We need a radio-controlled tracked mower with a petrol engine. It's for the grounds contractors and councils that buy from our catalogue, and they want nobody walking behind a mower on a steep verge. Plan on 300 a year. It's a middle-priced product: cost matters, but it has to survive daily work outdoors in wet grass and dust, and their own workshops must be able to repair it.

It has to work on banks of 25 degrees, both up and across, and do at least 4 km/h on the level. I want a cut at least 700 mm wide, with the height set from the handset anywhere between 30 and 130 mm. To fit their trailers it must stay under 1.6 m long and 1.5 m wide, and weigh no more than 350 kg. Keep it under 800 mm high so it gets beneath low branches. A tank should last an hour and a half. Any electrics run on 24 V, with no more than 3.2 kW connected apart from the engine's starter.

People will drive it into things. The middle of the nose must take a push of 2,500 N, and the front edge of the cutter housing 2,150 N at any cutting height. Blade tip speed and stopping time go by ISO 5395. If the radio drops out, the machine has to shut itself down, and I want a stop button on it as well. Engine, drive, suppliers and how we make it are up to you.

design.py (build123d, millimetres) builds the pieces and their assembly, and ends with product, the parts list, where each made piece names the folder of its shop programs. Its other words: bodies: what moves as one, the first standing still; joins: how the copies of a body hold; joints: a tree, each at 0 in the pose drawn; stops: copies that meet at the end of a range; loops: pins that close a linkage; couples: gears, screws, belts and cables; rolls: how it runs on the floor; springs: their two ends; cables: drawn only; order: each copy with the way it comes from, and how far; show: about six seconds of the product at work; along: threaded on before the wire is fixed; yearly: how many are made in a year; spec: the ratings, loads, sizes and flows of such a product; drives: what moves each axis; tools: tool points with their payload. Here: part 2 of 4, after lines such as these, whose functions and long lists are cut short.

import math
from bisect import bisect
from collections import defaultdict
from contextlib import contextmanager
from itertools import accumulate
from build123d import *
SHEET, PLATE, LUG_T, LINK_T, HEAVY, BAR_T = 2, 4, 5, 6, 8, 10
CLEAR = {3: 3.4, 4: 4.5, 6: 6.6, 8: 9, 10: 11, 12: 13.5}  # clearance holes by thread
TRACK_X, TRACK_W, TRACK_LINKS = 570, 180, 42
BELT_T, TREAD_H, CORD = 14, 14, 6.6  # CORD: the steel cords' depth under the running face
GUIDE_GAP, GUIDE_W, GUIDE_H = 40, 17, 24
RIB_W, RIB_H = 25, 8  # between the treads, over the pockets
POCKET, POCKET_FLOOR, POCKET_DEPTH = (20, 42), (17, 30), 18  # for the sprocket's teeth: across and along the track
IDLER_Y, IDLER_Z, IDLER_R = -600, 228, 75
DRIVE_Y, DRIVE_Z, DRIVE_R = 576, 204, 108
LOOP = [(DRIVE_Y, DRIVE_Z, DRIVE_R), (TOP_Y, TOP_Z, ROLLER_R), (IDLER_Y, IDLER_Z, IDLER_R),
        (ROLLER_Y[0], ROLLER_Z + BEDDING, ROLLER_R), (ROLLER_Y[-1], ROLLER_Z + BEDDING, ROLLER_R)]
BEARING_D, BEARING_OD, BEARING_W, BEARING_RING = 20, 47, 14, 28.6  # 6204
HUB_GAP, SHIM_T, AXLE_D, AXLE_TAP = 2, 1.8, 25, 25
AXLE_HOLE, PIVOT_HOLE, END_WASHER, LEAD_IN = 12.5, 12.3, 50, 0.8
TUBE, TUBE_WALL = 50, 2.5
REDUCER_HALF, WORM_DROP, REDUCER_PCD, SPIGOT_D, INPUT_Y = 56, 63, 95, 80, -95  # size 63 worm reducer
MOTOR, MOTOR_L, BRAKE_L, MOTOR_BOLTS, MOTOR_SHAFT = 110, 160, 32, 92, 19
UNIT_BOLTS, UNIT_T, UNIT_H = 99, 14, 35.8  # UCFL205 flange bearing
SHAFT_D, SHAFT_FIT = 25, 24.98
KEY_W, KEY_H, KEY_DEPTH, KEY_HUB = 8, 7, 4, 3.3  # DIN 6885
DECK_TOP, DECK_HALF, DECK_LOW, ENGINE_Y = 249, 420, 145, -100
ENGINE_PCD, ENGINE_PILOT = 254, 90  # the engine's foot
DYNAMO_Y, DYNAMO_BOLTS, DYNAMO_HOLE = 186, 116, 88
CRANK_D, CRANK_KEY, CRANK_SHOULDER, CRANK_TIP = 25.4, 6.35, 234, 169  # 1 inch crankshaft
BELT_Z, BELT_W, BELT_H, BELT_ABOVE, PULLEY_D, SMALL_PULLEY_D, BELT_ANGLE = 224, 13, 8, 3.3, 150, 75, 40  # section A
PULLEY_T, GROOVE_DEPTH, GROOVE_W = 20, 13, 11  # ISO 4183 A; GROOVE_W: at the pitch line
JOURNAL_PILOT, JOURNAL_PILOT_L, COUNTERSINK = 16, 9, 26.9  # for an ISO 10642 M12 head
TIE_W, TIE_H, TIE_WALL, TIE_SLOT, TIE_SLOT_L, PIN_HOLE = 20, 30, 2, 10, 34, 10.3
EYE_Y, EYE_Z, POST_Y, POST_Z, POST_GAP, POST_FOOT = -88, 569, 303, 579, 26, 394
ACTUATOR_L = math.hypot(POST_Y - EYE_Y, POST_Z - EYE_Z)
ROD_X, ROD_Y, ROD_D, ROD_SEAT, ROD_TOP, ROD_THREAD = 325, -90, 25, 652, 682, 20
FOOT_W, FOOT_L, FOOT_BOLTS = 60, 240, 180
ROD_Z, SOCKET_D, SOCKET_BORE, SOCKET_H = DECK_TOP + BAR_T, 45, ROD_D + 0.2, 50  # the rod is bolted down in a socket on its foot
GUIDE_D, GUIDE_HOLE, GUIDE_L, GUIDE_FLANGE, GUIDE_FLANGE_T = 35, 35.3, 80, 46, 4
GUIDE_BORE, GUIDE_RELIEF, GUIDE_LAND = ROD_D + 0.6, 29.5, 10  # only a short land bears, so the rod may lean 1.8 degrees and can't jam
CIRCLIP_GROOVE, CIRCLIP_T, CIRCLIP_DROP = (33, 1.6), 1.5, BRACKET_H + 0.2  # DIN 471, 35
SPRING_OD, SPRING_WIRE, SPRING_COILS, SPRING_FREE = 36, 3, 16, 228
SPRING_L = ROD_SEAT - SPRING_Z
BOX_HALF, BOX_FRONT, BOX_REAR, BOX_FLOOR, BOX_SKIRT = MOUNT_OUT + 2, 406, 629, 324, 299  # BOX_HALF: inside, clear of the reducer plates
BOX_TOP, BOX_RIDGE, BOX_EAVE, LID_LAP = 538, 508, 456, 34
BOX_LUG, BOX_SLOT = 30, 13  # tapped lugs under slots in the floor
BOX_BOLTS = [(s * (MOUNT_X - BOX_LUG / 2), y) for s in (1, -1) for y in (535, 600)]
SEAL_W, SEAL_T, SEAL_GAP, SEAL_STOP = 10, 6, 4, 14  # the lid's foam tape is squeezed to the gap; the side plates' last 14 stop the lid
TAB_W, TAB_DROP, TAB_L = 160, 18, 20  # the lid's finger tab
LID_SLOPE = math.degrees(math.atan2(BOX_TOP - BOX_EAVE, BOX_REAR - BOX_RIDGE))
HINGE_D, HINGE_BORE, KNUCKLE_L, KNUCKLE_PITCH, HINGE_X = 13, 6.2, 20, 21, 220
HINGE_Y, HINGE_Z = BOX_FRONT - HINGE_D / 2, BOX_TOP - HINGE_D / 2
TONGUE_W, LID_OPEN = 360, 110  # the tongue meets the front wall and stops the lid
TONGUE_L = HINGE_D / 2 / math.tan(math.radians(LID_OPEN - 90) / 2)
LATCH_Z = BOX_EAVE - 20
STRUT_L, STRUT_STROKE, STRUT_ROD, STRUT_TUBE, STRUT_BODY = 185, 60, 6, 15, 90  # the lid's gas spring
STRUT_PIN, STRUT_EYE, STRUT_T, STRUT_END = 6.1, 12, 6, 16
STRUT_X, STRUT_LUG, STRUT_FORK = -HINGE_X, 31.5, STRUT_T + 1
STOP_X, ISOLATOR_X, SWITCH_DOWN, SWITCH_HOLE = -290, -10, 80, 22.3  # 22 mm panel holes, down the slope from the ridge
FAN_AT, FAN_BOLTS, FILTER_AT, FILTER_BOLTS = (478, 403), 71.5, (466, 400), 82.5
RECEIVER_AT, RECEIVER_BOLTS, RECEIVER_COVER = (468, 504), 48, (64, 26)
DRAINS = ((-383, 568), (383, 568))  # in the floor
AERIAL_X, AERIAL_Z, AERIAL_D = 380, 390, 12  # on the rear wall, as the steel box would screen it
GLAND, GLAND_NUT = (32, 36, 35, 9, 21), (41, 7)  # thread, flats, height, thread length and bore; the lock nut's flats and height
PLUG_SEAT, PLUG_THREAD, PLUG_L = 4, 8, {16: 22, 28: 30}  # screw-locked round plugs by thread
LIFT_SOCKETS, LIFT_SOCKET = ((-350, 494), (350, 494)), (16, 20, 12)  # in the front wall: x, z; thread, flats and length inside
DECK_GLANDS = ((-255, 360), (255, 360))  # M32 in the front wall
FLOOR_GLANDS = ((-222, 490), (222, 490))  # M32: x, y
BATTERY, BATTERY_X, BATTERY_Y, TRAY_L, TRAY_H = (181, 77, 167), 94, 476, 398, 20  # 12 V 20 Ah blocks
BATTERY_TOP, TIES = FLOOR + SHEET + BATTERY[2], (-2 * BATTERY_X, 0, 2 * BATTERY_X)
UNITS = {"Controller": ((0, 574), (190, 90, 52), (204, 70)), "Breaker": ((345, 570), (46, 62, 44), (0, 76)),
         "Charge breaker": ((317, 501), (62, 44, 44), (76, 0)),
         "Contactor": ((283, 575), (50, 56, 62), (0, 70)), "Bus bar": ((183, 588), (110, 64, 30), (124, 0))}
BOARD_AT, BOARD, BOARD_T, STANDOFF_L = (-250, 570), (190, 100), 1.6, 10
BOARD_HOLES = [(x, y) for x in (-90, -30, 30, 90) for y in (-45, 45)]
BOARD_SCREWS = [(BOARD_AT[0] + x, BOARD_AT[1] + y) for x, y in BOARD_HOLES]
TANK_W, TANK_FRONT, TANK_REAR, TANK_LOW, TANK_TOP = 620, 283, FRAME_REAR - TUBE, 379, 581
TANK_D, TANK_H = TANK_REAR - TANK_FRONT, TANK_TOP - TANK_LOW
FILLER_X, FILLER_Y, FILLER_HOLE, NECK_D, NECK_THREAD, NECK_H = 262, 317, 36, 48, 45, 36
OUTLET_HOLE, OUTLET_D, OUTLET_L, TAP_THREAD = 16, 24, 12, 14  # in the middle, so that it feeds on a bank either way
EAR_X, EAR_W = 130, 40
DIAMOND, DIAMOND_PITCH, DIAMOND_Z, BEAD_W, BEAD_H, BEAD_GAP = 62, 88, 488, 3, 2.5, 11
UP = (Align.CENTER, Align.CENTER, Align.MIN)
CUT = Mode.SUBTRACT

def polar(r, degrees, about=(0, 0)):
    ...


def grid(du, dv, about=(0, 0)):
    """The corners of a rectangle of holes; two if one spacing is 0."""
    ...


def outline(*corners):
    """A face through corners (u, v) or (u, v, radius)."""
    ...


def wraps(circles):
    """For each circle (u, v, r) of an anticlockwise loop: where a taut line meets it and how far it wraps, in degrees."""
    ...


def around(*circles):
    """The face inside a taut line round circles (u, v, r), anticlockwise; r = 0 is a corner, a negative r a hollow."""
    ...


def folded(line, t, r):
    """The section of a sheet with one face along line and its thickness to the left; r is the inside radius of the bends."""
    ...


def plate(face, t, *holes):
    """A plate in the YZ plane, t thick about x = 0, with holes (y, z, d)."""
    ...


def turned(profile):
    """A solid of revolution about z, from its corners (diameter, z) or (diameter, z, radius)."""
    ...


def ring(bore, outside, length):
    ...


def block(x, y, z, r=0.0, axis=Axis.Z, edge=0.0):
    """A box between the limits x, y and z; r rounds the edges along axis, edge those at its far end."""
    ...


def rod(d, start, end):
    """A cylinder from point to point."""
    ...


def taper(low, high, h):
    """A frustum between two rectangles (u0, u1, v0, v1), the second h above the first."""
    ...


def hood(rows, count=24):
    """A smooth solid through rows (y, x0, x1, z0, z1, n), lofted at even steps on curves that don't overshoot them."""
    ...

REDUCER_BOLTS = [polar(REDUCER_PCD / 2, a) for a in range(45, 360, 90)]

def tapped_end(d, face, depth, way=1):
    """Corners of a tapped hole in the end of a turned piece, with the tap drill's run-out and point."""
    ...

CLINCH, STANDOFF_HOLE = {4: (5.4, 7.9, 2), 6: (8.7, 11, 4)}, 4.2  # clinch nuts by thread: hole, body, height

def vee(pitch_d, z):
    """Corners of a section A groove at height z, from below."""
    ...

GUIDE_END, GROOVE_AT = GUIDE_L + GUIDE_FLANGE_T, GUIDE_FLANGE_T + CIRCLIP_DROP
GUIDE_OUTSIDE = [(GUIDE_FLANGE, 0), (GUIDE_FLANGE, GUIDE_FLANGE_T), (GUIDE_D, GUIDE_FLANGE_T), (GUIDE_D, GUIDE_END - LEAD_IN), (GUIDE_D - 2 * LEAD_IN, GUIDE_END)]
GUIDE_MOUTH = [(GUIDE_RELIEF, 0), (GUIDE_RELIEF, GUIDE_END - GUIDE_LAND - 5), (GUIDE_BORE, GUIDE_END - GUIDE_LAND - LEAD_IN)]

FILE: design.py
def make_guide_bush():
    """Its relief is packed with NLGI 2 lithium grease, which the rod draws into the land; it is topped up through the spring every 50 hours.
    It lies loose in the bracket, between its flange and a circlip."""
    with BuildPart() as bush:
        add(turned([*GUIDE_OUTSIDE, (GUIDE_BORE + 2 * LEAD_IN, GUIDE_END), (GUIDE_BORE, GUIDE_END - LEAD_IN), *GUIDE_MOUTH[::-1]]))
        add(ring(CIRCLIP_GROOVE[0], GUIDE_FLANGE, CIRCLIP_GROOVE[1]).moved(Pos(0, 0, GROOVE_AT)), mode=CUT)
    return bush.part


ROD_FOOT, ROD_RELIEF = [(ROD_D - 2 * LEAD_IN, 0), (ROD_D, LEAD_IN)], (16.4, 4)
ROD_HEAD = [(d, z - ROD_Z) for d, z in ((ROD_D, ROD_SEAT - 0.4), (ROD_D - 0.8, ROD_SEAT), (ROD_THREAD, ROD_SEAT), (ROD_THREAD, ROD_TOP - 2), (ROD_THREAD - 4, ROD_TOP))]


def make_spring_rod():
    with BuildPart() as spring_rod:
        add(turned([*ROD_FOOT, *ROD_HEAD, (0, ROD_TOP - ROD_Z), *tapped_end(12, 0, AXLE_TAP, -1)[::-1]]))
        add(ring(ROD_RELIEF[0], ROD_D, ROD_RELIEF[1]).moved(Pos(0, 0, ROD_SEAT - ROD_Z)), mode=CUT)
    return spring_rod.part


SOCKET_MOUTH = [(SOCKET_BORE + 2 * LEAD_IN, SOCKET_H), (SOCKET_BORE, SOCKET_H - LEAD_IN)]


def make_rod_socket():
    return turned([(SOCKET_BORE, 0), (SOCKET_D, 0), (SOCKET_D, SOCKET_H), *SOCKET_MOUTH])


def make_rod_foot():
    with BuildPart() as foot:
        with BuildSketch():
            RectangleRounded(FOOT_W, FOOT_L, 10)
            Circle(CLEAR[12] / 2, mode=CUT)
            with Locations(*grid(0, FOOT_BOLTS)):
                Circle(CLEAR[10] / 2, mode=CUT)
        extrude(amount=BAR_T)
    return foot.part


def make_lift_spring():
    """It presses the washer under the rod's nut up and bears part of the deck's weight."""
    return ring(SPRING_OD - 2 * SPRING_WIRE, SPRING_OD, SPRING_L)


# ======================================================================== Rear box and tank
UNIT_SCREWS = {name: grid(*screws, middle) for name, (middle, size, screws) in UNITS.items()}


def make_box_body():
    """Front wall, floor and rear wall. Origin in the middle of the lower front edge."""
    depth = BOX_REAR - BOX_FRONT
    floor_holes = [(GLAND[0] + 0.4, FLOOR_GLANDS), (CLEAR[6], [*DRAINS, *[(x, BATTERY_Y) for x in TIES]]), (STANDOFF_HOLE, BOARD_SCREWS),
                   (CLINCH[4][0], [p for screws in UNIT_SCREWS.values() for p in screws])]
    with BuildPart() as body:
        add(plate(folded([(0, BOX_TOP - SEAL_GAP - BOX_FLOOR), (0, 0), (depth, 0), (depth, BOX_EAVE - 2 - BOX_FLOOR)], SHEET, SHEET), 2 * BOX_HALF))
        add([rod(d, (x, y - BOX_FRONT, 0), (x, y - BOX_FRONT, SHEET)) for d, points in floor_holes for x, y in points], mode=CUT)
        with BuildSketch():
            with Locations(*[(x, y - BOX_FRONT) for x, y in BOX_BOLTS]):
                SlotOverall(BOX_SLOT, CLEAR[8])
        extrude(amount=SHEET, mode=CUT)
        add([rod(d + 0.4, (x, 0, z - BOX_FLOOR), (x, SHEET, z - BOX_FLOOR))
             for d, points in ((LIFT_SOCKET[0], LIFT_SOCKETS), (GLAND[0], DECK_GLANDS)) for x, z in points], mode=CUT)
        add([rod(d, (x, depth - SHEET, z - BOX_FLOOR), (x, depth, z - BOX_FLOOR))
             for d, x, z in ((CLINCH[6][0], 0, LATCH_Z), (AERIAL_D + 0.4, AERIAL_X, AERIAL_Z))], mode=CUT)
    return body.part


def on_slope(down, out=0.0):
    """y and z of a point down the lid's slope from the ridge, out from its underside."""
    return polar(out, 90 - LID_SLOPE, polar(down, -LID_SLOPE, (BOX_RIDGE, BOX_TOP)))


SEAL_END = math.hypot(BOX_REAR - BOX_RIDGE, BOX_TOP - BOX_EAVE) - SEAL_STOP  # down the slope


def box_side(*holes):
    """Origin at the box's lower front edge; holes in the frame's y and z."""
    top, ridge = BOX_TOP - SEAL_GAP, BOX_RIDGE - SEAL_GAP * math.tan(math.radians(LID_SLOPE / 2))
    corners = [(BOX_FRONT, BOX_SKIRT, 3), (BOX_REAR, BOX_SKIRT, 3), (BOX_REAR, BOX_EAVE, 3), (*on_slope(SEAL_END), 1), (*on_slope(SEAL_END, -SEAL_GAP), 1),
               (ridge, top, 3), (BOX_FRONT, top, 0)]
    return plate(outline(*[(y - BOX_FRONT, z - BOX_FLOOR, r) for y, z, r in corners]), SHEET, *[(y - BOX_FRONT, z - BOX_FLOOR, d) for y, z, d in holes])


def make_box_left_side():
    return box_side((*FILTER_AT, 78), *[(*p, CLEAR[4]) for p in grid(FILTER_BOLTS, FILTER_BOLTS, FILTER_AT) + grid(RECEIVER_BOLTS, 0, RECEIVER_AT)])


def make_receiver_cover():
    return plate(outline(*[(u * RECEIVER_COVER[0] / 2, v * RECEIVER_COVER[1] / 2, 8) for u, v in ((-1, -1), (1, -1), (1, 1), (-1, 1))]), SHEET,
                 *[(*p, CLEAR[4]) for p in grid(RECEIVER_BOLTS, 0)])


def make_box_right_side():
    with BuildPart() as side:
        add(box_side(*[(*p, CLEAR[4]) for p in grid(FAN_BOLTS, FAN_BOLTS, FAN_AT)]))
        with BuildSketch(Plane.YZ):
            with Locations((FAN_AT[0] - BOX_FRONT, FAN_AT[1] - BOX_FLOOR)):
                with PolarLocations(0, 14):
                    add(around((12, 0, 1.5), (36, 0, 4.5)))
        extrude(amount=SHEET, both=True, mode=CUT)
    return side.part


def make_lid():
    """Origin on the hinge line."""
    local = lambda y, z: (y - HINGE_Y, z - HINGE_Z)
    rear, lap = BOX_REAR + 0.5, BOX_EAVE - LID_LAP
    eave = on_slope((rear - BOX_RIDGE) / math.cos(math.radians(LID_SLOPE)))
    line = [(0, BOX_TOP - HINGE_Z), local(BOX_RIDGE, BOX_TOP), local(*eave), local(rear, lap)]
    with BuildPart() as lid:
        add(plate(folded(line, SHEET, SHEET), 2 * (BOX_HALF + SHEET)))
        add(plate(folded([local(rear, lap), local(rear, lap - TAB_DROP), local(rear + TAB_L, lap - TAB_DROP)], SHEET, SHEET), TAB_W))
        add(block((-TONGUE_W / 2, TONGUE_W / 2), (-TONGUE_L, 0), (BOX_TOP - HINGE_Z, BOX_TOP + SHEET - HINGE_Z)))
        for x in (STOP_X, ISOLATOR_X):
            add(rod(SWITCH_HOLE, (x, *local(*on_slope(SWITCH_DOWN, -1))), (x, *local(*on_slope(SWITCH_DOWN, 3)))), mode=CUT)
        add(rod(8, (0, *local(rear, LATCH_Z)), (0, *local(rear + SHEET, LATCH_Z))), mode=CUT)
    return lid.part


def make_lid_seal():
    """Foam tape under the lid's front and side edges, at its free thickness; the lap covers the rear. Origin on the hinge line"""
    front, w = BOX_FRONT + 0.2, BOX_HALF + SHEET
    line = [(y - HINGE_Y, z - HINGE_Z) for y, z in (on_slope(SEAL_END - 1), (BOX_RIDGE, BOX_TOP), (front, BOX_TOP))]
    with BuildPart() as seal:
        add(plate(folded(line, SEAL_T, 0.5), 2 * w))
        add(block((SEAL_W - w, w - SEAL_W), (front + SEAL_W - HINGE_Y, BOX_REAR - HINGE_Y), (BOX_FLOOR - HINGE_Z, HINGE_D)), mode=CUT)
    return seal.part


def make_hinge_knuckle():
    return ring(HINGE_BORE, HINGE_D, KNUCKLE_L)


def make_strut_lug():
    """Origin on the pin. Two make a fork for each eye of the lid's gas spring"""
    return plate(around((0, 0, 8), (-32, -STRUT_LUG, 0), (0, -STRUT_LUG, 0)), PLATE, (0, 0, 6.4))


def make_battery_tray():
    """One channel under both batteries and their tie rods, so that the nuts draw on solid metal"""
    w = BATTERY[1] / 2 + SHEET + 0.5
    with BuildPart() as tray:
        add(plate(folded([(-w, TRAY_H), (-w, 0), (w, 0), (w, TRAY_H)], SHEET, SHEET), TRAY_L))
        with Locations(*[(x, 0) for x in TIES]):
            Cylinder(CLEAR[8] / 2, SHEET, align=UP, mode=CUT)
    return tray.part


def make_battery_bar():
    with BuildPart() as bar:
        with BuildSketch():
            SlotCenterToCenter(2 * TIES[-1], 26)
            with Locations(*[(x, 0) for x in TIES]):
                Circle(CLEAR[6] / 2, mode=CUT)
        extrude(amount=LINK_T)
    return bar.part


def make_relay_board():
    with BuildPart() as board:
        with BuildSketch():
            Rectangle(*BOARD)
            with Locations(*BOARD_HOLES):
                Circle(3.2 / 2, mode=CUT)
        extrude(amount=BOARD_T)
    return board.part


def tank_beads():
    """The ribs of three interlaced diamonds: x, height above their middle, slant and length of the flat top."""
    side, beads = DIAMOND * math.sqrt(2), []
    for k in (-1, 0, 1):
        for sx, sz in grid(2, 2):
            length = (DIAMOND_PITCH / math.sqrt(2) - 4 if k * sx < 0 else side) - 2 * BEAD_GAP  # the inner ribs stop at the middle diamond
            reach = (BEAD_GAP + length / 2) / math.sqrt(2)
            beads.append((k * DIAMOND_PITCH + sx * reach, sz * (DIAMOND - reach), -45 * sx * sz, length))
    return beads


def tank_shell():
    depth = TANK_D - SHEET
    return plate(folded([(depth, TANK_H), (0, TANK_H), (0, 0), (depth, 0)], SHEET, SHEET), TANK_W) - [
        rod(d, (x, FILLER_Y - TANK_FRONT, z), (x, FILLER_Y - TANK_FRONT, z + SHEET)) for d, x, z in ((FILLER_HOLE, FILLER_X, TANK_H - SHEET), (OUTLET_HOLE, 0, 0))]


def make_tank_front():
    """Top, front and bottom. Origin in the middle of the lower front edge."""
    def bead(length, sunk):
        u, v = length / 2, BEAD_W / 2
        return taper((-u - BEAD_H, u + BEAD_H, -v - BEAD_H, v + BEAD_H), (-u, u, -v, v), BEAD_H).moved(Pos(0, 0, -sunk))

    with BuildPart() as tank:
        add(tank_shell())
        for sunk, mode in ((0, Mode.ADD), (SHEET, CUT)):
            add([Plane.XZ * Location((x, DIAMOND_Z - TANK_LOW + z, 0), (0, 0, slant)) * bead(length, sunk) for x, z, slant, length in tank_beads()], mode=mode)
    return tank.part


def make_tank_back():
    return plate(outline((-TANK_W / 2, 0), (TANK_W / 2, 0), (TANK_W / 2, TANK_H), (-TANK_W / 2, TANK_H)), SHEET)


def make_tank_end():
    return plate(outline((0, 0, 2 * SHEET), (TANK_D, 0), (TANK_D, TANK_H), (0, TANK_H, 2 * SHEET)), SHEET)


def make_tank_ear():
    with BuildPart() as ear:
        with BuildSketch():
            add(outline((-EAR_W / 2, -TUBE / 2), (EAR_W / 2, -TUBE / 2), (EAR_W / 2, 15, 8), (-EAR_W / 2, 15, 8)))
            Circle(CLEAR[8] / 2, mode=CUT)
        extrude(amount=PLATE)
    return ear.part


NECK_SHOULDER, NECK_RELIEF = 20, (42, 3)
NECK_OUTSIDE = [(NECK_D, 0), (NECK_D, NECK_SHOULDER), (NECK_THREAD, NECK_SHOULDER), (NECK_THREAD, NECK_H - 1.5), (NECK_THREAD - 3, NECK_H)]


def make_filler_neck():
    """Threaded M45 x 2 for the cap."""
    with BuildPart() as neck:
        add(turned([(FILLER_HOLE, 0), *NECK_OUTSIDE, (FILLER_HOLE, NECK_H)]))
        add(ring(NECK_RELIEF[0], NECK_D, NECK_RELIEF[1]).moved(Pos(0, 0, NECK_SHOULDER)), mode=CUT)
    return neck.part


def make_fuel_outlet():
    """A boss for the tap, tapped M14 x 1.5."""
    return ring(TAP_THREAD, OUTLET_D, OUTLET_L)


# ======================================================================== Standard parts
FLANGE_BOLT = {6: (10, 6.6, 14.2, 1.1), 8: (13, 8.1, 18, 1.2), 10: (15, 9.2, 22.3, 1.5), 12: (16, 11.5, 26.6, 1.8)}  # DIN 6921: flats, height, flange, edge
FLANGE_NUT = {6: (10, 6, 14.2, 1.1), 8: (13, 8, 17.9, 1.2), 10: (15, 10, 21.8, 1.5), 12: (18, 12, 26, 1.8), 16: (24, 16, 34.5, 2.4)}  # DIN 6923
HEXAGON = {4: (7, 2.8, 3.2), 6: (10, 4, 5.2), 10: (16, 6.4, 8.4), 12: (18, 7.5, 10.8), 20: (30, 12.5, 18)}  # ISO 4017 and 4032: flats, head, nut
WASHER = {6: (6.4, 12, 1.6), 10: (10.5, 20, 2), 12: (13, 24, 2.5), 16: (17, 30, 3), 20: (21, 37, 3)}  # ISO 7089: bore, outside, thickness
ROUND_HEAD = {"ISO7380": {4: (7.6, 2.2), 8: (14, 4.4)}, "ISO7045": {3: (5.6, 2.4), 4: (8, 3.1)}, "ISO4762": {6: (10, 6), 8: (13, 8)}}


def hexagon(flats, height, flange=0.0, edge=0.0):
    with BuildPart() as head:
        with BuildSketch():
            RegularPolygon(flats / 2, 6, major_radius=False)
        extrude(amount=height)
        Cone(0.475 * flats + 1.732 * height, 0.475 * flats, height, align=UP, mode=Mode.INTERSECT)
        if flange:
            add(turned([(0, 0), (flange, 0), (flange, edge), (flats - 1, edge + 0.22 * (flange - flats)), (0, edge + 0.22 * (flange - flats))]))
    return head.part


def shank(d, length):
    return turned([(0, 0), (0, -length), (d - 1.2, -length), (d, 0.6 - length), (d, 0)])


def make_flange_bolt(d, length):
    return hexagon(*FLANGE_BOLT[d]) + shank(d, length)


def make_flange_nut(d):
    return hexagon(*FLANGE_NUT[d]) - rod(d, (0, 0, 0), (0, 0, 2 * d))


def make_hex_bolt(d, length):
    return hexagon(*HEXAGON[d][:2]) + shank(d, length)


def make_nut(d):
    return hexagon(HEXAGON[d][0], HEXAGON[d][2]) - rod(d, (0, 0, 0), (0, 0, 2 * d))


def make_lock_nut(d):
    (flats, _, h), collar = HEXAGON[d], max(1.8, 0.3 * d)
    return make_nut(d) + turned([(d, h), (0.94 * flats, h), (0.8 * flats, h + collar), (d, h + collar)])


def make_screw(standard, d, length):
    across, high = ROUND_HEAD[standard][d]
    with BuildPart() as screw:
        add(turned([(0, 0), (across, 0), (across, high, 0.1 * high if standard == "ISO4762" else 0.8 * high), (0, high)]))
        add(shank(d, length))
        with BuildSketch(Plane.XY.offset(high)):
            if standard == "ISO7045":
                Rectangle(d, d / 5)
                Rectangle(d / 5, d)
            else:
                RegularPolygon(0.32 * d, 6, major_radius=False)
        extrude(amount=-0.6 * high, mode=CUT)
    return screw.part


def make_countersunk_screw(d, length):
    """Origin in its top face."""
    with BuildPart() as screw:
        add(turned([(0, 0), (COUNTERSINK, 0), (d, (d - COUNTERSINK) / 2), (d, 0.6 - length), (d - 1.2, -length), (0, -length)]))
        with BuildSketch():
            RegularPolygon(d / 3, 6, major_radius=False)
        extrude(amount=-0.36 * d, mode=CUT)
    return screw.part


def make_circlip():
    inner, lug, back, gap = CIRCLIP_GROOVE[0] / 2, 5.6, 3.9, 5
    with BuildPart() as clip:
        with BuildSketch():
            with Locations((0, 0.2 * back)):
                Circle(inner + 0.8 * back)
            Rectangle(3 * gap, inner + lug, align=(Align.CENTER, Align.MAX))
            Circle(inner + lug, mode=Mode.INTERSECT)
            Circle(inner, mode=CUT)
            Rectangle(gap, 2 * inner, align=(Align.CENTER, Align.MAX), mode=CUT)
            with Locations(*grid(2 * gap, 0, (0, -19))):
                Circle(2.5 / 2, mode=CUT)
        extrude(amount=CIRCLIP_T)
    return clip.part


CLEVIS = {6: (10, 2, 1.6, 3.2), 10: (18, 4, 3.2, 4.5), 16: (25, 4.5, 4, 6)}  # ISO 2341 B: head, its height, cross hole, hole from the end
PIN_L = {6: 22, 10: 30, 16: 75}


def make_clevis_pin(d):
    (head, high, hole, end), length = CLEVIS[d], PIN_L[d]
    with BuildPart() as pin:
        add(turned([(0, -length), (0.9 * d, -length), (d, d / 8 - length), (d, 0), (head, 0), (head, high - 1.2), (head - 2.4, high), (0, high)]))
        add(rod(hole, (0, -d, end - length), (0, d, end - length)), mode=CUT)
    return pin.part


def make_split_pin(d):
    """As opened in a pin of diameter d, whose axis is z; its legs run along y."""
    w, r = CLEVIS[d][2] * 0.48, d / 2
    with BuildPart() as pin:
        with BuildSketch():
            add(outline((-w / 2, r + w), (-w / 2, -r - 0.2), (-r * 0.8, -r * 1.25), (-r * 0.7, -r * 1.25 - w / 2), (0, -r - w / 2 - 0.2),
                        (r * 0.7, -r * 1.25 - w / 2), (r * 0.8, -r * 1.25), (w / 2, -r - 0.2), (w / 2, r + w)))
            with Locations((0, r + 1.4 * w)):
                Circle(1.4 * w)
                Circle(0.8 * w, mode=CUT)
        extrude(amount=w / 2, both=True)
    return pin.part


def make_key(w, h, length):
    with BuildPart() as key:
        with BuildSketch():
            SlotOverall(length, w)
        extrude(amount=h)
    return key.part


def make_bearing_inner():
    return ring(BEARING_D, BEARING_RING, BEARING_W)


def make_bearing_outer():
    """Outer ring with the balls and both seals as one"""
    bore, seal = BEARING_RING + 0.1, BEARING_OD - 8
    return turned([(bore, 0.3), (seal, 0.3), (seal, 0), (BEARING_OD, 0), (BEARING_OD, BEARING_W), (seal, BEARING_W), (seal, BEARING_W - 0.3), (bore, BEARING_W - 0.3)])


def make_flange_unit():
    """UCFL205: the housing with its insert's outer ring; the bolts lie on x."""
    with BuildPart() as housing:
        with BuildSketch():
            add(around((-UNIT_BOLTS / 2, 0, 15.5), (0, 0, 34), (UNIT_BOLTS / 2, 0, 15.5), (0, 0, 34)))
            with Locations(*grid(UNIT_BOLTS, 0)):
                Circle(8, mode=CUT)
        extrude(amount=UNIT_T)
        add(turned([(0, UNIT_T), (64, UNIT_T), (62, 27, 2), (0, 27)]))
        add(turned([(0, 0), (58, 0), (58, 7.5), (33.8, 7.5), (33.8, 24.5), (50, 24.5), (50, 27), (0, 27)]), mode=CUT)
        add(rod(6, (0, 28, 20), (0, 42, 20)))  # grease nipple
    return housing.part


def make_flange_unit_ring():
    return turned([(SHAFT_D, 1.7), (33.7, 1.7), (33.7, UNIT_H), (SHAFT_D, UNIT_H)])


def make_gland():
    """Body, sealing ring and dome nut as one. Its rubber insert, with a hole for each cable, is left out"""
    d, flats, high, thread_l, bore = GLAND
    with BuildPart() as gland:
        add(turned([(0, -thread_l), (d - 1.4, -thread_l), (d, 0.7 - thread_l), (d, 0), (0.94 * flats, 0), (0.94 * flats, high, 0.15 * flats), (0, high)]))
        add([hexagon(flats, 0.2 * high).moved(Pos(0, 0, 1)), hexagon(flats, 0.35 * high).moved(Pos(0, 0, 0.3 * high))])
        add(rod(bore, (0, 0, -thread_l), (0, 0, high)), mode=CUT)
    return gland.part


def make_plug(d):
    """A keyed round plug with its fluted coupling nut; the contacts are left out"""
    nut, length = PLUG_THREAD + 4, PLUG_L[d]
    with BuildPart() as plug:
        add(turned([(d, 0), (d + 5, 0), (d + 5, nut), (d - 1, nut), (d - 3, length, 2), (0, length), (0, PLUG_THREAD), (d, PLUG_THREAD)]))
        with PolarLocations(d / 2 + 3.5, 12):
            Cylinder(1.8, nut, align=UP, mode=CUT)
    return plug.part


def make_lift_socket():
    d, flats, inside = LIFT_SOCKET
    return hexagon(flats, PLUG_SEAT) + rod(d, (0, 0, -inside), (0, 0, PLUG_SEAT + PLUG_THREAD))


def make_panel_nut(d, flats, high):
    return hexagon(flats, high) - rod(d, (0, 0, 0), (0, 0, high))


def make_clinch_nut(d):
    hole, body, high = CLINCH[d]
    return turned([(d, -0.9), (hole, -0.9), (hole, 0), (body, 0), (body, high), (d, high)])


def make_hose_clip():
    """Spring band on the 11 hose, with its two ears."""
    with BuildPart() as clip:
        Cylinder(6.3, 8)
        with PolarLocations(8, 2, -25, 100):
            Box(7, 0.8, 5)
        Cylinder(5.5, 8, mode=CUT)
    return clip.part


# The fuel tap lies about its seat, with the flow along z; its plug lies along y, the lever toward +y
TAP_PLUG, TAP_PLUG_D, TAP_FACE, TAP_TAIL, TAP_BORE, TAP_STOP = 16, 11, 10, 46, 4, 20


def barbs(start, end):
    """Corners of a tail for 6 mm fuel hose, with two barbs at its end."""
    return [(7, start), (7, end - 8), (8.2, end - 8), (7, end - 4), (8.2, end - 4), (6, end)]


def tap_sector(start, sweep_by):
    """A part of the rim of the lever's disc."""
    with BuildPart() as sector:
        with BuildSketch(Plane.XZ.rotated((0, 0, start))):
            with Locations((8.5, 1)):
                Rectangle(3, 2)
        revolve(axis=Axis.Z, revolution_arc=sweep_by)
    return Plane(origin=(0, TAP_FACE, TAP_PLUG), x_dir=(0, 0, -1), z_dir=(0, 1, 0)) * sector.part


def make_fuel_tap():
    with BuildPart() as tap:
        add(turned([(0, -10), (TAP_THREAD, -10), (TAP_THREAD, 0), (12, 0), (12, 28), *barbs(28, TAP_TAIL), (0, TAP_TAIL)]))
        add([hexagon(19, 5), rod(20, (0, -TAP_FACE, TAP_PLUG), (0, TAP_FACE, TAP_PLUG)), tap_sector(45, TAP_STOP)])
        add([rod(TAP_BORE, (0, 0, -10), (0, 0, TAP_TAIL)), rod(TAP_PLUG_D + 0.06, (0, 3 - TAP_FACE, TAP_PLUG), (0, TAP_FACE, TAP_PLUG))], mode=CUT)
    return tap.part


def make_tap_lever():
    """Open, it points along the hose; a quarter turn shuts the bore."""
    with BuildPart() as lever:
        add([rod(TAP_PLUG_D, (0, 3.1 - TAP_FACE, TAP_PLUG), (0, TAP_FACE + 4, TAP_PLUG)), rod(19.8, (0, TAP_FACE + 0.1, TAP_PLUG), (0, TAP_FACE + 2, TAP_PLUG))])
        add([tap_sector(-45, 90 + TAP_STOP), rod(TAP_BORE, (0, 0, 0), (0, 0, TAP_TAIL))], mode=CUT)
        add(block((-3, 3), (TAP_FACE + 2.5, TAP_FACE + 11), (TAP_PLUG - 6, TAP_PLUG + 28), 2.5, Axis.Y))
    return lever.part


def strut_eye(x, way):
    with BuildPart() as eye:  # a flat eye at x, its neck pointing along way
        Cylinder(STRUT_EYE / 2, STRUT_T)
        with Locations((way * (STRUT_END - 3) / 2, 0, 0)):
            Box(STRUT_END - 3, 0.8 * STRUT_EYE, STRUT_T)
        with Locations(Location((way * (STRUT_END - 1.5), 0, 0), (0, 90, 0))):
            Cylinder(0.45 * STRUT_EYE, 3)  # the round shoulder
        Cylinder(STRUT_PIN / 2, STRUT_T, mode=Mode.SUBTRACT)
    return eye.part.moved(Location((x, 0, 0)))


def make_strut_tube():
    with BuildPart() as tube:
        with Locations(Location((STRUT_END, 0, 0), (0, 90, 0))):
            Cylinder(STRUT_TUBE / 2, STRUT_BODY, align=(Align.CENTER, Align.CENTER, Align.MIN))
        fillet(tube.faces().sort_by(Axis.X)[0].edges(), 0.2 * STRUT_TUBE)
        fillet(tube.faces().sort_by(Axis.X)[-1].edges(), 0.1 * STRUT_TUBE)
        with Locations(Location((STRUT_END + STRUT_BODY - 0.6 * STRUT_TUBE, 0, 0), (0, 90, 0))):
            Torus(STRUT_TUBE / 2 + 0.6, 1.2, mode=Mode.SUBTRACT)  # the groove rolled in to hold the rod's guide
        with Locations(Location((STRUT_END + STRUT_BODY, 0, 0), (0, 90, 0))):
            Cylinder(STRUT_ROD / 2 + 0.1, STRUT_BODY - 6, align=(Align.CENTER, Align.CENTER, Align.MAX), mode=Mode.SUBTRACT)
        add(strut_eye(0, 1))
    return tube.part


def make_strut_rod():
    with BuildPart() as rod:
        with Locations(Location((STRUT_L - STRUT_END, 0, 0), (0, 90, 0))):
            Cylinder(STRUT_ROD / 2, STRUT_L - 2 * STRUT_END - 8 - STRUT_STROKE, align=(Align.CENTER, Align.CENTER, Align.MAX))  # its inner end stops short of the tube's end when pushed in
        add(strut_eye(STRUT_L, -1))
    return rod.part


def make_thumb_screw():
    return turned([(0, 0), (12, 0), (12, 10, 2), (24, 10, 0.6), (24, 15, 0.6), (0, 15)]) + shank(6, 12)


# ======================================================================== Track
def track_places(shift=0.0):
    """A place for each link on the running face: x across the track, z outward."""
    legs = []
    for c, (start, wrap), after in zip(LOOP, wraps(LOOP), LOOP[1:] + LOOP[:1]):
        leave = start + wrap
        legs += [(math.radians(wrap) * (c[2] + CORD), c, start, None), (math.dist(polar(c[2], leave, c), polar(after[2], leave, after)), c, leave, True)]
    length = sum(leg[0] for leg in legs)
    first = math.radians(-legs[0][2] % 360) * (DRIVE_R + CORD)  # a pocket faces the sprocket's rearmost tooth
    places = []
    for k in range(TRACK_LINKS):
        s = (first + (k + shift) * length / TRACK_LINKS) % length
        for run, c, angle, straight in legs:
            if s <= run:
                break
            s -= run
        angle += 0 if straight else math.degrees(s / (c[2] + CORD))
        point = polar(s if straight else 0, angle + 90, polar(c[2], angle, c))
        places.append(Plane(origin=(0, *point), x_dir=(1, 0, 0), z_dir=(0, *polar(1, angle))).location)
    return places

def make_track():
    """Staggered treads outside; inside, a row of pockets for the sprocket between two rows of guide horns."""
    grown = lambda by: around(*[(y, z, r + by) for y, z, r in LOOP])
    sunk, w = 4, TRACK_W / 2

    def tread(s):
        span = lambda a, b: sorted((s * a, s * b))
        return (taper((*span(24, w - 1), -22, 22), (*span(31, w - 15), -12, 12), TREAD_H + sunk)
                + taper((*span(9, 52), -16, 33), (*span(15, 42), -3, 22), TREAD_H + sunk - 2)).moved(Pos(0, 0, BELT_T - sunk))

    def guide(s):
        a, b = s * GUIDE_GAP / 2, s * (GUIDE_GAP / 2 + GUIDE_W)
        return taper((*sorted((a + 2 * s, b - 5 * s)), -6, 6), (*sorted((a, b)), -15, 15), GUIDE_H + 2).moved(Pos(0, 0, -GUIDE_H))

    with BuildPart() as track:
        with BuildSketch(Plane.YZ):
            add(grown(BELT_T))
            add(grown(0), mode=CUT)
        extrude(amount=w, both=True)
        with BuildSketch(Plane.YZ):
            add(grown(BELT_T + RIB_H))
            add(grown(BELT_T - 1), mode=CUT)
        extrude(amount=RIB_W / 2, both=True)
        treads, guides = {s: tread(s) for s in (-1, 1)}, [guide(s) for s in (-1, 1)]
        add([place * treads[s] for s in (-1, 1) for place in track_places(s / 4)] + [place * g for place in track_places(0.5) for g in guides])
        pocket = taper(*[(-u / 2, u / 2, -v / 2, v / 2) for u, v in (POCKET, POCKET_FLOOR)], POCKET_DEPTH + sunk).moved(Pos(0, 0, -sunk))
        add([place * pocket for place in track_places()], mode=CUT)
        add(block((-w, w), (IDLER_Y, DRIVE_Y), (-TREAD_H, 0)), mode=CUT)  # the weight flattens the treads that roll onto the ground
    return track.part


# ======================================================================== Track drive units, about the drive shaft (x); the worm lies along y
WORM_R, WHEEL_R, QUILL_D = 12.5, 50, 40
OUTPUT_BEARING, OUTPUT_BEARING_X = (QUILL_D + 0.1, 68, 15), 28  # 6008
WORM_BEARING, WORM_BEARING_Y = (30.1, 55, 13), (-70, 42)  # 6006
OUTPUT_SEAL, OUTPUT_SEAL_X = (QUILL_D - 0.6, 62, 8), 47
MOTOR_SOCKETS = ((28, 60), (16, 95))  # for the phases, and for the sensors and brake: thread, and distance from the motor's back
MOTOR_SCREWS = grid(MOTOR_BOLTS, MOTOR_BOLTS, (0, WORM_DROP))


def on_worm(d, y0, y1):
    return rod(d, (0, y0, WORM_DROP), (0, y1, WORM_DROP))


def on_output(d, x):
    return rod(d, (-x, 0, 0), (x, 0, 0))


def make_reducer_case():
    """Size 63 case with the square flange for a 110 frame motor"""
    h = MOTOR / 2
    with BuildPart() as case:
        add(plate(outline((-58, -58, 30), (64, -58, 30), (64, 96, 12), (-72, 96, 12), (-72, 30)), 84))
        add([block((x - 1.5, x + 1.5), (-70, 70), (-70, 100), 22, Axis.X) for x in (-27, -16, -5.5, 5.5, 16, 27)])  # fins
        add([block((s * 38, s * 50), (-72, 72), (-72, 102), 6, Axis.X) for s in (-1, 1)])
        add([on_output(112, REDUCER_HALF), on_output(SPIGOT_D, REDUCER_HALF + 3), on_worm(72, INPUT_Y, -60)])
        add(block((-h, h), (INPUT_Y, INPUT_Y + 12), (WORM_DROP - h, WORM_DROP + h), 8, Axis.Y))
        add([on_output(2 * WHEEL_R + 6, OUTPUT_BEARING_X - 6), on_output(OUTPUT_BEARING[1], OUTPUT_BEARING_X + OUTPUT_BEARING[2]),
             on_output(OUTPUT_SEAL[1], REDUCER_HALF + 3), on_worm(36, INPUT_Y, 58), on_worm(80, INPUT_Y, INPUT_Y + 4)], mode=CUT)
        add([on_worm(WORM_BEARING[1], y, y + WORM_BEARING[2]) for y in WORM_BEARING_Y], mode=CUT)
        add([rod(8, (s * REDUCER_HALF, *p), (s * (REDUCER_HALF - 16), *p)) for s in (-1, 1) for p in REDUCER_BOLTS], mode=CUT)
        add([rod(8, (x, INPUT_Y, z), (x, INPUT_Y + 12, z)) for x, z in MOTOR_SCREWS], mode=CUT)
    return case.part


def make_worm_wheel():
    """Bronze wheel on its hollow hub; the keyway faces +z."""
    with BuildPart() as wheel:
        add([on_output(2 * WHEEL_R, 13), on_output(48, OUTPUT_BEARING_X - 0.1), on_output(QUILL_D, REDUCER_HALF)])
        add([on_output(SHAFT_D, REDUCER_HALF), block((-REDUCER_HALF, REDUCER_HALF), (-KEY_W / 2, KEY_W / 2), (0, SHAFT_D / 2 + KEY_HUB))], mode=CUT)
    return wheel.part


def motor_key(y0, y1):
    return block((-3, 3), (y0, y1), (WORM_DROP, WORM_DROP + MOTOR_SHAFT / 2 + 2.5))


def make_worm():
    with BuildPart() as worm:
        add([on_worm(2 * WORM_R, -50, 42), on_worm(30, INPUT_Y + 6, -44), on_worm(30, 40, 55), on_worm(34, -56.9, -52), on_worm(34, 39, 41.9)])
        add([on_worm(MOTOR_SHAFT, INPUT_Y, -58), motor_key(INPUT_Y, -60)], mode=CUT)
    return worm.part


def make_motor_stator():
    """Finned 110 frame with its winding, Hall board and spring brake; the sockets face -x."""
    h, back = MOTOR / 2, INPUT_Y - MOTOR_L
    with BuildPart() as motor:
        add(block((-h, h), (back, INPUT_Y), (WORM_DROP - h, WORM_DROP + h), 8, Axis.Y))
        add([block((x - 13, x + 13), (back, INPUT_Y - 12), (z - 13, z + 13), 8, Axis.Y) for x, z in MOTOR_SCREWS], mode=CUT)
        add([block((v - 2.5, v + 2.5), (back + 14, INPUT_Y - 20), (WORM_DROP + s * (h - 6), WORM_DROP + s * h)) for v in range(-24, 25, 12) for s in (-1, 1)], mode=CUT)
        add([on_worm(92, back - BRAKE_L, back), on_worm(79.9, INPUT_Y, INPUT_Y + 3)])
        add([rod(d + more, (-h + 2, back + y, WORM_DROP), (-h - high, back + y, WORM_DROP))
             for d, y in MOTOR_SOCKETS for more, high in ((4, PLUG_SEAT), (0, PLUG_SEAT + PLUG_THREAD))])
        add([on_worm(57, back + 19.8, INPUT_Y - 19.8), on_worm(MOTOR_SHAFT + 0.1, back - 26, INPUT_Y + 3), on_worm(76, back - 22.2, back - 13.8)], mode=CUT)
        add([rod(CLEAR[8], (x, INPUT_Y, z), (x, INPUT_Y - 12, z)) for x, z in MOTOR_SCREWS], mode=CUT)
    return motor.part


def make_motor_rotor():
    back = INPUT_Y - MOTOR_L
    with BuildPart() as rotor:
        add([on_worm(MOTOR_SHAFT, back - 25, -60), on_worm(56, back + 20, INPUT_Y - 20), on_worm(74, back - 22, back - 14), motor_key(INPUT_Y + 7, -62)])
    return rotor.part


# ======================================================================== Actuator, about its rear pin (x); the rod points to -y
GEAR_HEAD, ACTUATOR_TUBE, ACTUATOR_ROD = (-95, -24), (-243, -120), 26
ACTUATOR_MOTOR = (-60, 15, 130)  # y, z, and how far it reaches to -x


def make_actuator_head():
    y, z, reach = ACTUATOR_MOTOR
    with BuildPart() as head:
        add(block((-24, 24), GEAR_HEAD, (-27, 40), 4, Axis.X))
        add(plate(around((0, 0, 13), (GEAR_HEAD[1] - 1, 13, 0), (GEAR_HEAD[1] - 1, -13, 0)), POST_GAP - 0.6, (0, 0, PIN_HOLE)))
        add([rod(47, (0, GEAR_HEAD[0], 0), (0, ACTUATOR_TUBE[1], 0)), block((-13, 13), (ACTUATOR_TUBE[1], GEAR_HEAD[0]), (0, 39))])
        can = Plane(origin=(-20, y, z), z_dir=(-1, 0, 0))
        add(can * turned([(0, 0), (60, 0), (60, reach - 24, 4), (26, reach - 24), (24, reach - 20), (0, reach - 20)]))
        add([can * ring(58, 62, 1.2).moved(Pos(0, 0, at_z)) for at_z in (20, reach - 36)], mode=CUT)  # the seams of the motor's end caps
        add([can * rod(7, (*p, reach - 25), (*p, reach - 21.5)) for p in grid(40, 0)])  # its tie screws
        add(block((20, 20.8), GEAR_HEAD, (-27, 40)) - block((20, 20.8), (GEAR_HEAD[0] + 1, GEAR_HEAD[1] + 1), (-26, 39), 3, Axis.X), mode=CUT)  # the cover's seam
        add([rod(6, (23, v, w), (25.5, v, w)) for v, w in grid(50, 46, (y, 7))])  # cover screws
        add(rod(ACTUATOR_ROD + 0.2, (0, ACTUATOR_TUBE[1], 0), (0, -90, 0)), mode=CUT)
    return head.part


def actuator_sleeve(y0, y1, grow):
    with BuildPart() as sleeve:
        with BuildSketch(Plane.XZ.offset(-y1)):
            Circle(20 + grow)
            with Locations((0, 19)):
                RectangleRounded(20 + 2 * grow, 36 + 2 * grow, 2)  # the limit switches' channel
            Circle(ACTUATOR_ROD / 2 + 0.1, mode=CUT)
        extrude(amount=y1 - y0)
    return sleeve.part


def make_actuator_tube():
    return actuator_sleeve(*ACTUATOR_TUBE, 0)


def make_actuator_wiper():
    return actuator_sleeve(ACTUATOR_TUBE[0] - 7, ACTUATOR_TUBE[0], 0.5)


def make_actuator_rod():
    with BuildPart() as push_rod:
        add(rod(ACTUATOR_ROD, (0, -ACTUATOR_L - 16, 0), (0, -195, 0)))
        add([block((s * (TIE_W / 2 - 0.3), s * 20), (-ACTUATOR_L - 20, -ACTUATOR_L + 30), (-20, 20)) for s in (-1, 1)], mode=CUT)
        add(rod(PIN_HOLE, (-20, -ACTUATOR_L, 0), (20, -ACTUATOR_L, 0)), mode=CUT)
    return push_rod.part


def make_actuator_plug():
    """Closes the end of the rod."""
    return block((-8, 8), (-ACTUATOR_L - 19, -ACTUATOR_L - 16), (-10, 10), 6, Axis.Y)


# ======================================================================== Engine, about the crankshaft in its mounting face
CYLINDER_X, SHROUD_LOW, FAN_TOP, FAN_R = 36, 186, 306, 97
SHROUD = [(-283, -84, 86, SHROUD_LOW, 218, 6), (-272, -94, 96, SHROUD_LOW, 230, 6), (-225, -104, 106, SHROUD_LOW, 258, 6),
          (-150, -120, 122, SHROUD_LOW, 285, 6), (-80, -137, 139, SHROUD_LOW, 297, 7), (0, -145, 145, SHROUD_LOW, 299, 8),
          (70, -137, 137, SHROUD_LOW, 298, 8), (120, -110, 110, SHROUD_LOW, 295, 7), (142, -72, 72, SHROUD_LOW, 288, 6), (148, -48, 48, SHROUD_LOW, 276, 5)]
SHROUD_SKIRT = [(y, x0 - 4, x1 + 4, low, high - 24, 12) for y, x0, x1, low, high, _ in SHROUD[1:7]]  # the shoulder along each side
SHROUD_PANEL = [(-262, -60, 62, 200, 242, 9), (-225, -62, 64, 200, 263, 9), (-150, -68, 70, 200, 290, 9), (-85, -74, 76, 200, 301, 9)]
AIR_BOX, STARTER_AT, DIPSTICK_AT = ((124, 215), (-262, -52), (182, 280)), (-152, -38), (-160, 62)
MUFFLER, CAGE = ((-198, -52), (-286, -150), (42, 140)), ((-215, -44), (-303, -133), (26, 157))
FUEL_FILTER_AT, BOWL_AT, SOLENOID_Z = Vector(166, 149, 245), (CYLINDER_X + 112, -232), (42, 76)
ENGINE_SOCKET = ((-36, 52), (120, 136), (159, 183))
SHROUD_BOLTS = [(x, SHROUD[0][0], 199) for x in (-44, 46)]
SUMP_BOLTS = [(x, y, 74) for x, y in ((118, -55), (118, 55), (45, 128), (-45, 128), (-118, 55))]
ENGINE_FEET = [polar(ENGINE_PCD / 2, a) for a in range(45, 360, 90)]


def make_engine_block():
    """Sump, crankcase and finned cylinder as one casting; piston and valve gear left out"""
    x = CYLINDER_X
    with BuildPart() as engine:
        add(turned([(0, -10), (ENGINE_PILOT, -10), (ENGINE_PILOT, 0), (216, 0), (224, 64), (228, 64), (228, 74), (0, 74)]))  # sump
        with BuildSketch():
            with PolarLocations(ENGINE_PCD / 2 - 20, 4, 45):
                SlotCenterToCenter(40, 34)
        extrude(amount=30)  # feet
        add(block((-110, 110), (-112, 120), (74, SHROUD_LOW), 55))
        add([rod(18, (k * x, k * y, z - 22), (k * x, k * y, z)) for x, y, z in SUMP_BOLTS for k in (1, 0.92, 0.84)])  # bosses
        add(block((x - 52, x + 52), (-283, -90), (80, 176), 18, Axis.Y))
        add([block((x - 70, x + 70), (y - 1.5, y + 1.5), (62, SHROUD_LOW - 2), 14, Axis.Y) for y in range(-258, -120, 11)])  # cooling fins
        add(block((x - 64, x + 64), (-287, -266), (76, SHROUD_LOW - 1), 16, Axis.Y))  # head
        add([rod(CRANK_D + 0.1, (0, 0, -10), (0, 0, SHROUD_LOW)), rod(180, (0, 0, 20), (0, 0, 166)), rod(92, (x - 10, -60, 128), (x - 10, -230, 128))], mode=CUT)
        add([rod(10, (*p, 0), (*p, 26)) for p in ENGINE_FEET], mode=CUT)
    return engine.part


def make_crankshaft():
    """With its webs, flywheel and fan; the keyway faces +x."""
    tip, shoulder = CRANK_TIP - DECK_TOP, CRANK_SHOULDER - DECK_TOP
    with BuildPart() as shaft:
        add([rod(CRANK_D, (0, 0, tip), (0, 0, FAN_TOP - 12)), rod(35, (0, 0, shoulder), (0, 0, -10.3))])
        add([rod(130, (0, 0, z), (0, 0, z + 16)) for z in (20.3, 149.7)] + [rod(184, (0, 0, SHROUD_LOW + 6), (0, 0, SHROUD_LOW + 36))])
        with BuildSketch(Plane.XY.offset(SHROUD_LOW + 36)):
            with PolarLocations(72, 18):
                Rectangle(38, 2.5, rotation=15)
        extrude(amount=66)
        add(rod(11.1, (0, 0, tip), (0, 0, tip + 34)), mode=CUT)  # 7/16-20
        with BuildSketch(Plane.YZ.offset(CRANK_D / 2 - CRANK_KEY / 2)):
            with Locations((0, (tip + shoulder) / 2)):
                SlotOverall(60, CRANK_KEY, rotation=90)
        extrude(amount=CRANK_KEY, mode=CUT)
    return shaft.part


def make_shroud():
    with BuildPart() as shroud:
        add(hood(SHROUD))
        add(hood(SHROUD_SKIRT, 12))
        add(hood(SHROUD_PANEL, 12))
        add(turned([(0, 280), (256, 280), (238, FAN_TOP), (0, FAN_TOP)]))
        add(turned([(0, SHROUD_LOW), (80, SHROUD_LOW), (80, 232), (46, 266, 8), (0, 266)]).moved(Pos(STARTER_AT[0] + 14, STARTER_AT[1], 0)))  # over the starter's pinion
        add([rod(2 * FAN_R, (0, 0, SHROUD_LOW - 1), (0, 0, FAN_TOP + 1)), block((-70, 72), (-235, -60), (SHROUD_LOW - 1, 232))], mode=CUT)
        add([block(AIR_BOX[0], AIR_BOX[1], (170, 300)), rod(54, (*DIPSTICK_AT, 170), (*DIPSTICK_AT, 300)), block((134, 170), (25, 95), (226, 300))], mode=CUT)
    return shroud.part


def make_engine_bolt():
    return hexagon(*FLANGE_BOLT[6])


def make_fan_ring():
    return turned([(2 * FAN_R, FAN_TOP), (228, FAN_TOP), (222, FAN_TOP + 10, 5), (2 * FAN_R, FAN_TOP + 10, 3)])


def make_fan_guard():
    with BuildPart() as guard:
        with BuildSketch(Plane.XY.offset(FAN_TOP + 3)):
            for r in range(FAN_R, 30, -10):
                Circle(r)
                Circle(r - 3, mode=CUT)
            Circle(24)
            with PolarLocations(58, 14):
                Rectangle(74, 3.5)
        extrude(amount=4)
    return guard.part


def make_valve_cover():
    """Its own z points forward from the cylinder head."""
    with BuildPart() as cover:
        with BuildSketch():
            RectangleRounded(124, 106, 14)
        extrude(amount=5)
        for z, w, h in ((5, 104, 94), (27, 90, 80)):
            with BuildSketch(Plane.XY.offset(z)):
                add(outline((-w / 2, -h / 2, 12), (w / 2, -h / 2, 12), (w / 2, h / 2 - 16, 10), (w / 2 - 16, h / 2, 10), (16 - w / 2, h / 2, 10), (-w / 2, h / 2 - 16, 10)))
        loft()
        add(block((-32, 32), (-18, 14), (27, 29), 6))
        add([block((-26, 26), (y - 2, y + 2), (27, 29), 1.9) for y in (-31, -24, 20, 27)])  # ribs
        add([hexagon(*FLANGE_BOLT[6]).moved(Pos(x, y, 5)) for x, y in grid(108, 92)])
    return cover.part


def make_air_cleaner():
    (x0, x1), (y0, y1), (z0, z1) = AIR_BOX
    with BuildPart() as cleaner:
        add(block(*AIR_BOX, 20, edge=10))
        add(block((x0 + 4, x1 - 6), (y0 + 6, y1 - 40), (z0 - 26, z0), 14))
        with BuildSketch(Plane.XY.offset(z1)):
            with Locations(*[((x0 + x1) / 2, y) for y in (-196, -104)]):
                Circle(11)
        extrude(amount=4)
        with BuildSketch(Plane.XY.offset(z1 + 4)):  # star knobs
            with Locations(*[((x0 + x1) / 2, y) for y in (-196, -104)]):
                Circle(22)
                with PolarLocations(26, 6):
                    Circle(8, mode=CUT)
        extrude(amount=9)
    return cleaner.part


def make_carburettor():
    x = CYLINDER_X + 70
    with BuildPart() as carburettor:
        add([block((x, x + 76), (-256, -206), (108, AIR_BOX[2][0] - 26), 8), rod(46, (*BOWL_AT, SOLENOID_Z[1]), (*BOWL_AT, 108))])
        add([rod(22, (x + 70, -240, 122), (x + 104, -240, 122)), rod(10, (x + 30, -250, 140), (x + 30, -272, 140)), rod(36, (x + 44, -210, 130), (x + 44, -130, 130))])
    return carburettor.part


def make_fuel_solenoid():
    """Under the float bowl: a spring shuts the main jet when its current fails."""
    low, high = SOLENOID_Z
    return turned([(0, low), (22, low, 2), (22, high - 6), (14, high - 6), (14, high), (0, high)])


def make_engine_socket():
    """Three latching sockets, keyed apart: the loom, the stop button's lead and the fuel solenoid."""
    return block(*ENGINE_SOCKET, 3, Axis.Y)


def make_muffler():
    (x0, x1), (y0, y1), (z0, z1) = MUFFLER
    with BuildPart() as muffler:
        add(block(*MUFFLER))
        fillet(muffler.edges(), 18)
        add([block((x0 - 3, x1), (y - 4, y + 4), (z0 - 3, z1 + 3), 20, Axis.Y) for y in (-250, -218, -186)])
        add([rod(34, (x1 - 5, -232, 112), (CYLINDER_X - 70, -232, 112)), rod(26, (x0 + 5, -200, 72), (x0 - 11, -200, 72))])
        add(rod(20, (x0 + 20, -200, 72), (x0 - 11, -200, 72)), mode=CUT)
    return muffler.part


def make_muffler_cage():
    (x0, x1), (y0, y1), (z0, z1) = CAGE
    wire = 2.5

    def hoop(plane, u, v):
        face = lambda i: outline(*[(a, b, 16 - i) for a, b in ((u[0] + i, v[0] + i), (u[1] - i, v[0] + i), (u[1] - i, v[1] - i), (u[0] + i, v[1] - i))])
        return Solid.extrude(plane * Face(face(0).outer_wire(), [face(wire).outer_wire()]), plane.z_dir * wire)

    with BuildPart() as cage:
        add([hoop(Plane.XY.offset(z), (x0, x1 + 40), (y0, y1)) for z in range(z0 + 20, z1 - 15, 22)])
        add([hoop(Plane.XZ.offset(-y), (x0, x1 + 40), (z0, z1)) for y in (y0 + 26, (y0 + y1) / 2, y1 - 22)])
        add([hoop(Plane.YZ.offset(x), (y0, y1), (z0, z1)) for x in range(x0 + 22, x1 - 3, 24)])
        add(block((x1, x1 + 50), (y0 - 1, y1 + 1), (z0 - 1, z1 + 1)), mode=CUT)
        add([block((x0 + 46, x0 + 49), (y - 5, y + 5), (MUFFLER[2][1], z1 - 1)) for y in (-234, -202)])  # stays
    return cage.part


def make_starter():
    with BuildPart() as starter:
        add(turned([(0, 22), (76, 22, 6), (76, 132), (0, 132)]).moved(Pos(*STARTER_AT, 0)))
        add(rod(20, (STARTER_AT[0] - 30, STARTER_AT[1], 50), (STARTER_AT[0] - 40, STARTER_AT[1], 50)))  # terminal
    return starter.part


def make_starter_boot():
    return turned([(0, 0), (22, 0), (20, 9, 3), (12, 12), (0, 12)])


def make_starter_nose():
    x, y = STARTER_AT
    with BuildPart() as nose:
        add([rod(80, (x, y, 132), (x, y, 142)), rod(70, (x, y, 142), (x, y, SHROUD_LOW)), block((x + 16, -110), (y - 56, y + 56), (156, SHROUD_LOW - 2), 6, Axis.X)])
        add([Plane(origin=(x + 16, y + s * 46, 170), z_dir=(-1, 0, 0)) * hexagon(*FLANGE_BOLT[8]) for s in (-1, 1)])
    return nose.part


def make_filler_tube():
    x, y = DIPSTICK_AT
    with BuildPart() as filler:
        add([rod(26, (x, y, 96), (x, y, 262)), rod(36, (x, y, 246), (x, y, 262)), block((x - 14, -110), (y - 16, y + 2), (90, 120), 6, Axis.X)])
    return filler.part


def make_dipstick_cap():
    with BuildPart() as cap:
        add(turned([(0, 0), (50, 0), (50, 20, 4), (0, 20)]))
        with PolarLocations(26.5, 12):
            Cylinder(3, 20, align=UP, mode=CUT)
    return cap.part


def make_oil_filter():
    return turned([(0, 0), (40, 0), (40, 14), (72, 14), (72, 22), (68, 22), (68, 92, 8), (0, 92)])


def make_control_plate():
    with BuildPart() as control:
        add(plate(outline((-40, 120, 6), (60, 120, 6), (60, SHROUD_LOW - 2, 4), (-40, SHROUD_LOW - 2, 4)), 3, (-20, 140, 10), (36, 160, 14)).moved(Pos(150, 0, 0)))
        add([rod(12, (110, y, 150), (158, y, 150)) for y in (-5, 15)] + [block((151.5, 156), (40, 52), (126, 215), 3, Axis.X)])
    return control.part


def make_fuel_pump():
    with BuildPart() as pump:
        add([block((134, 150), (28, 92), (248, 274), 8, Axis.X), rod(56, (150, 60, 261), (180, 60, 261)), rod(24, (180, 60, 261), (186, 60, 261))])
        add([rod(12, (166, 60, 261), (166, 150, 245)), rod(12, (166, 60, 261), (172, 10, 200)), rod(12, (172, 12, 203), (172, -48, 150))])
        add(block((150, 180), (149, 160), (230, 260)), mode=CUT)
    return pump.part


def make_fuel_filter():
    return turned([(0, 0), (12, 0), (12, 8), (42, 8, 6), (42, 44, 6), *barbs(44, 64), (0, 64)])


# ======================================================================== Alternator, about its shaft in the deck's top face
DYNAMO_H, DYNAMO_FLANGE = 135, 10


def make_alternator():
    with BuildPart() as alternator:
        add(block((-72, 72), (-72, 72), (0, DYNAMO_FLANGE), 12))
        add(turned([(0, DYNAMO_FLANGE), (120, DYNAMO_FLANGE), (132, 30), (132, 110), (112, DYNAMO_H, 8), (0, DYNAMO_H)]))
        with Locations((0, 0, 40)):
            with PolarLocations(66, 16):
                Box(10, 8, 60, align=UP, mode=CUT)
        add([rod(17.1, (0, 0, 0), (0, 0, 118)), rod(92, (0, 0, 29.8), (0, 0, 100.2))], mode=CUT)
        add([rod(CLEAR[8], (*p, 0), (*p, DYNAMO_FLANGE)) for p in grid(DYNAMO_BOLTS, DYNAMO_BOLTS)], mode=CUT)
        add(block((-20, 20), (10, 46), (DYNAMO_H - 2, DYNAMO_H + 14), 4))  # regulator and plug
    return alternator.part


def make_alternator_rotor():
    z, rim = BELT_Z - DECK_TOP, SMALL_PULLEY_D + 2 * BELT_ABOVE
    return turned([(0, z - 16), (24, z - 16), (24, z - 10), (rim, z - 10), *vee(SMALL_PULLEY_D, z), (rim, z + 10), (17, z + 10),
                   (17, 30), (90, 30), (90, 100), (17, 100), (17, 116), (0, 116)])


def make_belt():
    """About the crankshaft, in the middle of its width."""
    line = around((0, 0, PULLEY_D / 2), (0, DYNAMO_Y - ENGINE_Y, SMALL_PULLEY_D / 2)).outer_wire()
    flank, run = math.tan(math.radians(BELT_ANGLE / 2)), line.edges().filter_by(GeomType.LINE)[0]
    back, low = (BELT_W - GROOVE_W) / 2 / flank, BELT_W / 2 - BELT_H * flank  # it sinks in until it fills the grooves at the pitch line
    outward = (run % 0).cross(Vector(0, 0, 1))
    with BuildPart() as belt:
        with BuildSketch(Plane(origin=run @ 0, x_dir=outward * math.copysign(1, outward.X * (run @ 0).X), z_dir=run % 0)):
            add(outline((back, -BELT_W / 2), (back, BELT_W / 2), (back - BELT_H, low), (back - BELT_H, -low)))
        sweep(path=line)
    return belt.part


# ======================================================================== Electrics and fittings
def make_battery():
    l, w, h = BATTERY
    with BuildPart() as battery:
        Box(l, w, h, align=UP)
        fillet(battery.edges(), 2)
        add([block((x - 7, x + 7), (-w / 2 + 4, -w / 2 + 18), (h, h + 6), 2) for x in (-70, 70)])  # terminals
    return battery.part


CONTROLLER_SOCKETS = {80: 24, 56: 14}  # widths by their distance from the middle: phases, and sensors with brake


def make_unit(name):
    """A boxed unit with a foot plate, screwed to the floor; its terminals stand on top."""
    _, (l, w, h), (du, dv) = UNITS[name]
    with BuildPart() as unit:
        add(block((-max(l, du + 14) / 2, max(l, du + 14) / 2), (-max(w, dv + 14) / 2, max(w, dv + 14) / 2), (0, 4), 4))
        add(block((-l / 2, l / 2), (-w / 2, w / 2), (4, h), 3))
        add([rod(9, (*p, h), (*p, h + 5)) for p in unit_terminals(name)])
        if name == "Controller":
            for x, y in unit_terminals(name):
                if size := CONTROLLER_SOCKETS.get(abs(x)):
                    add([block((x - size / 2, x + size / 2), (y - 8, y + 8), (h, h + 5), 1), block((x - 2, x + 2), (y - 10, y), (h, h + 5))])  # with its key
            add([block((x - 1, x + 1), (-16, w / 2 - 3), (h, h + 8)) for x in range(-84, 85, 12) if x])  # heat sink
        if name in ("Breaker", "Charge breaker"):
            add(block((-8, 8), (4, 12), (h, h + 12), 2, Axis.X))
        add([rod(CLEAR[4], (*p, 0), (*p, 4)) for p in grid(du, dv)], mode=CUT)
    return unit.part


def unit_terminals(name):
    """The bus bar has a plus row in front and a minus row behind; the others have one row along the front."""
    if name == "Bus bar":
        return [(x, y) for y in (-16, 16) for x in (-42, -14, 14, 42)]
    return [(x, 12 - UNITS[name][1][1] / 2) for x in ((-80, -56, -12, 12, 56, 80) if name == "Controller" else (-14, 14))]
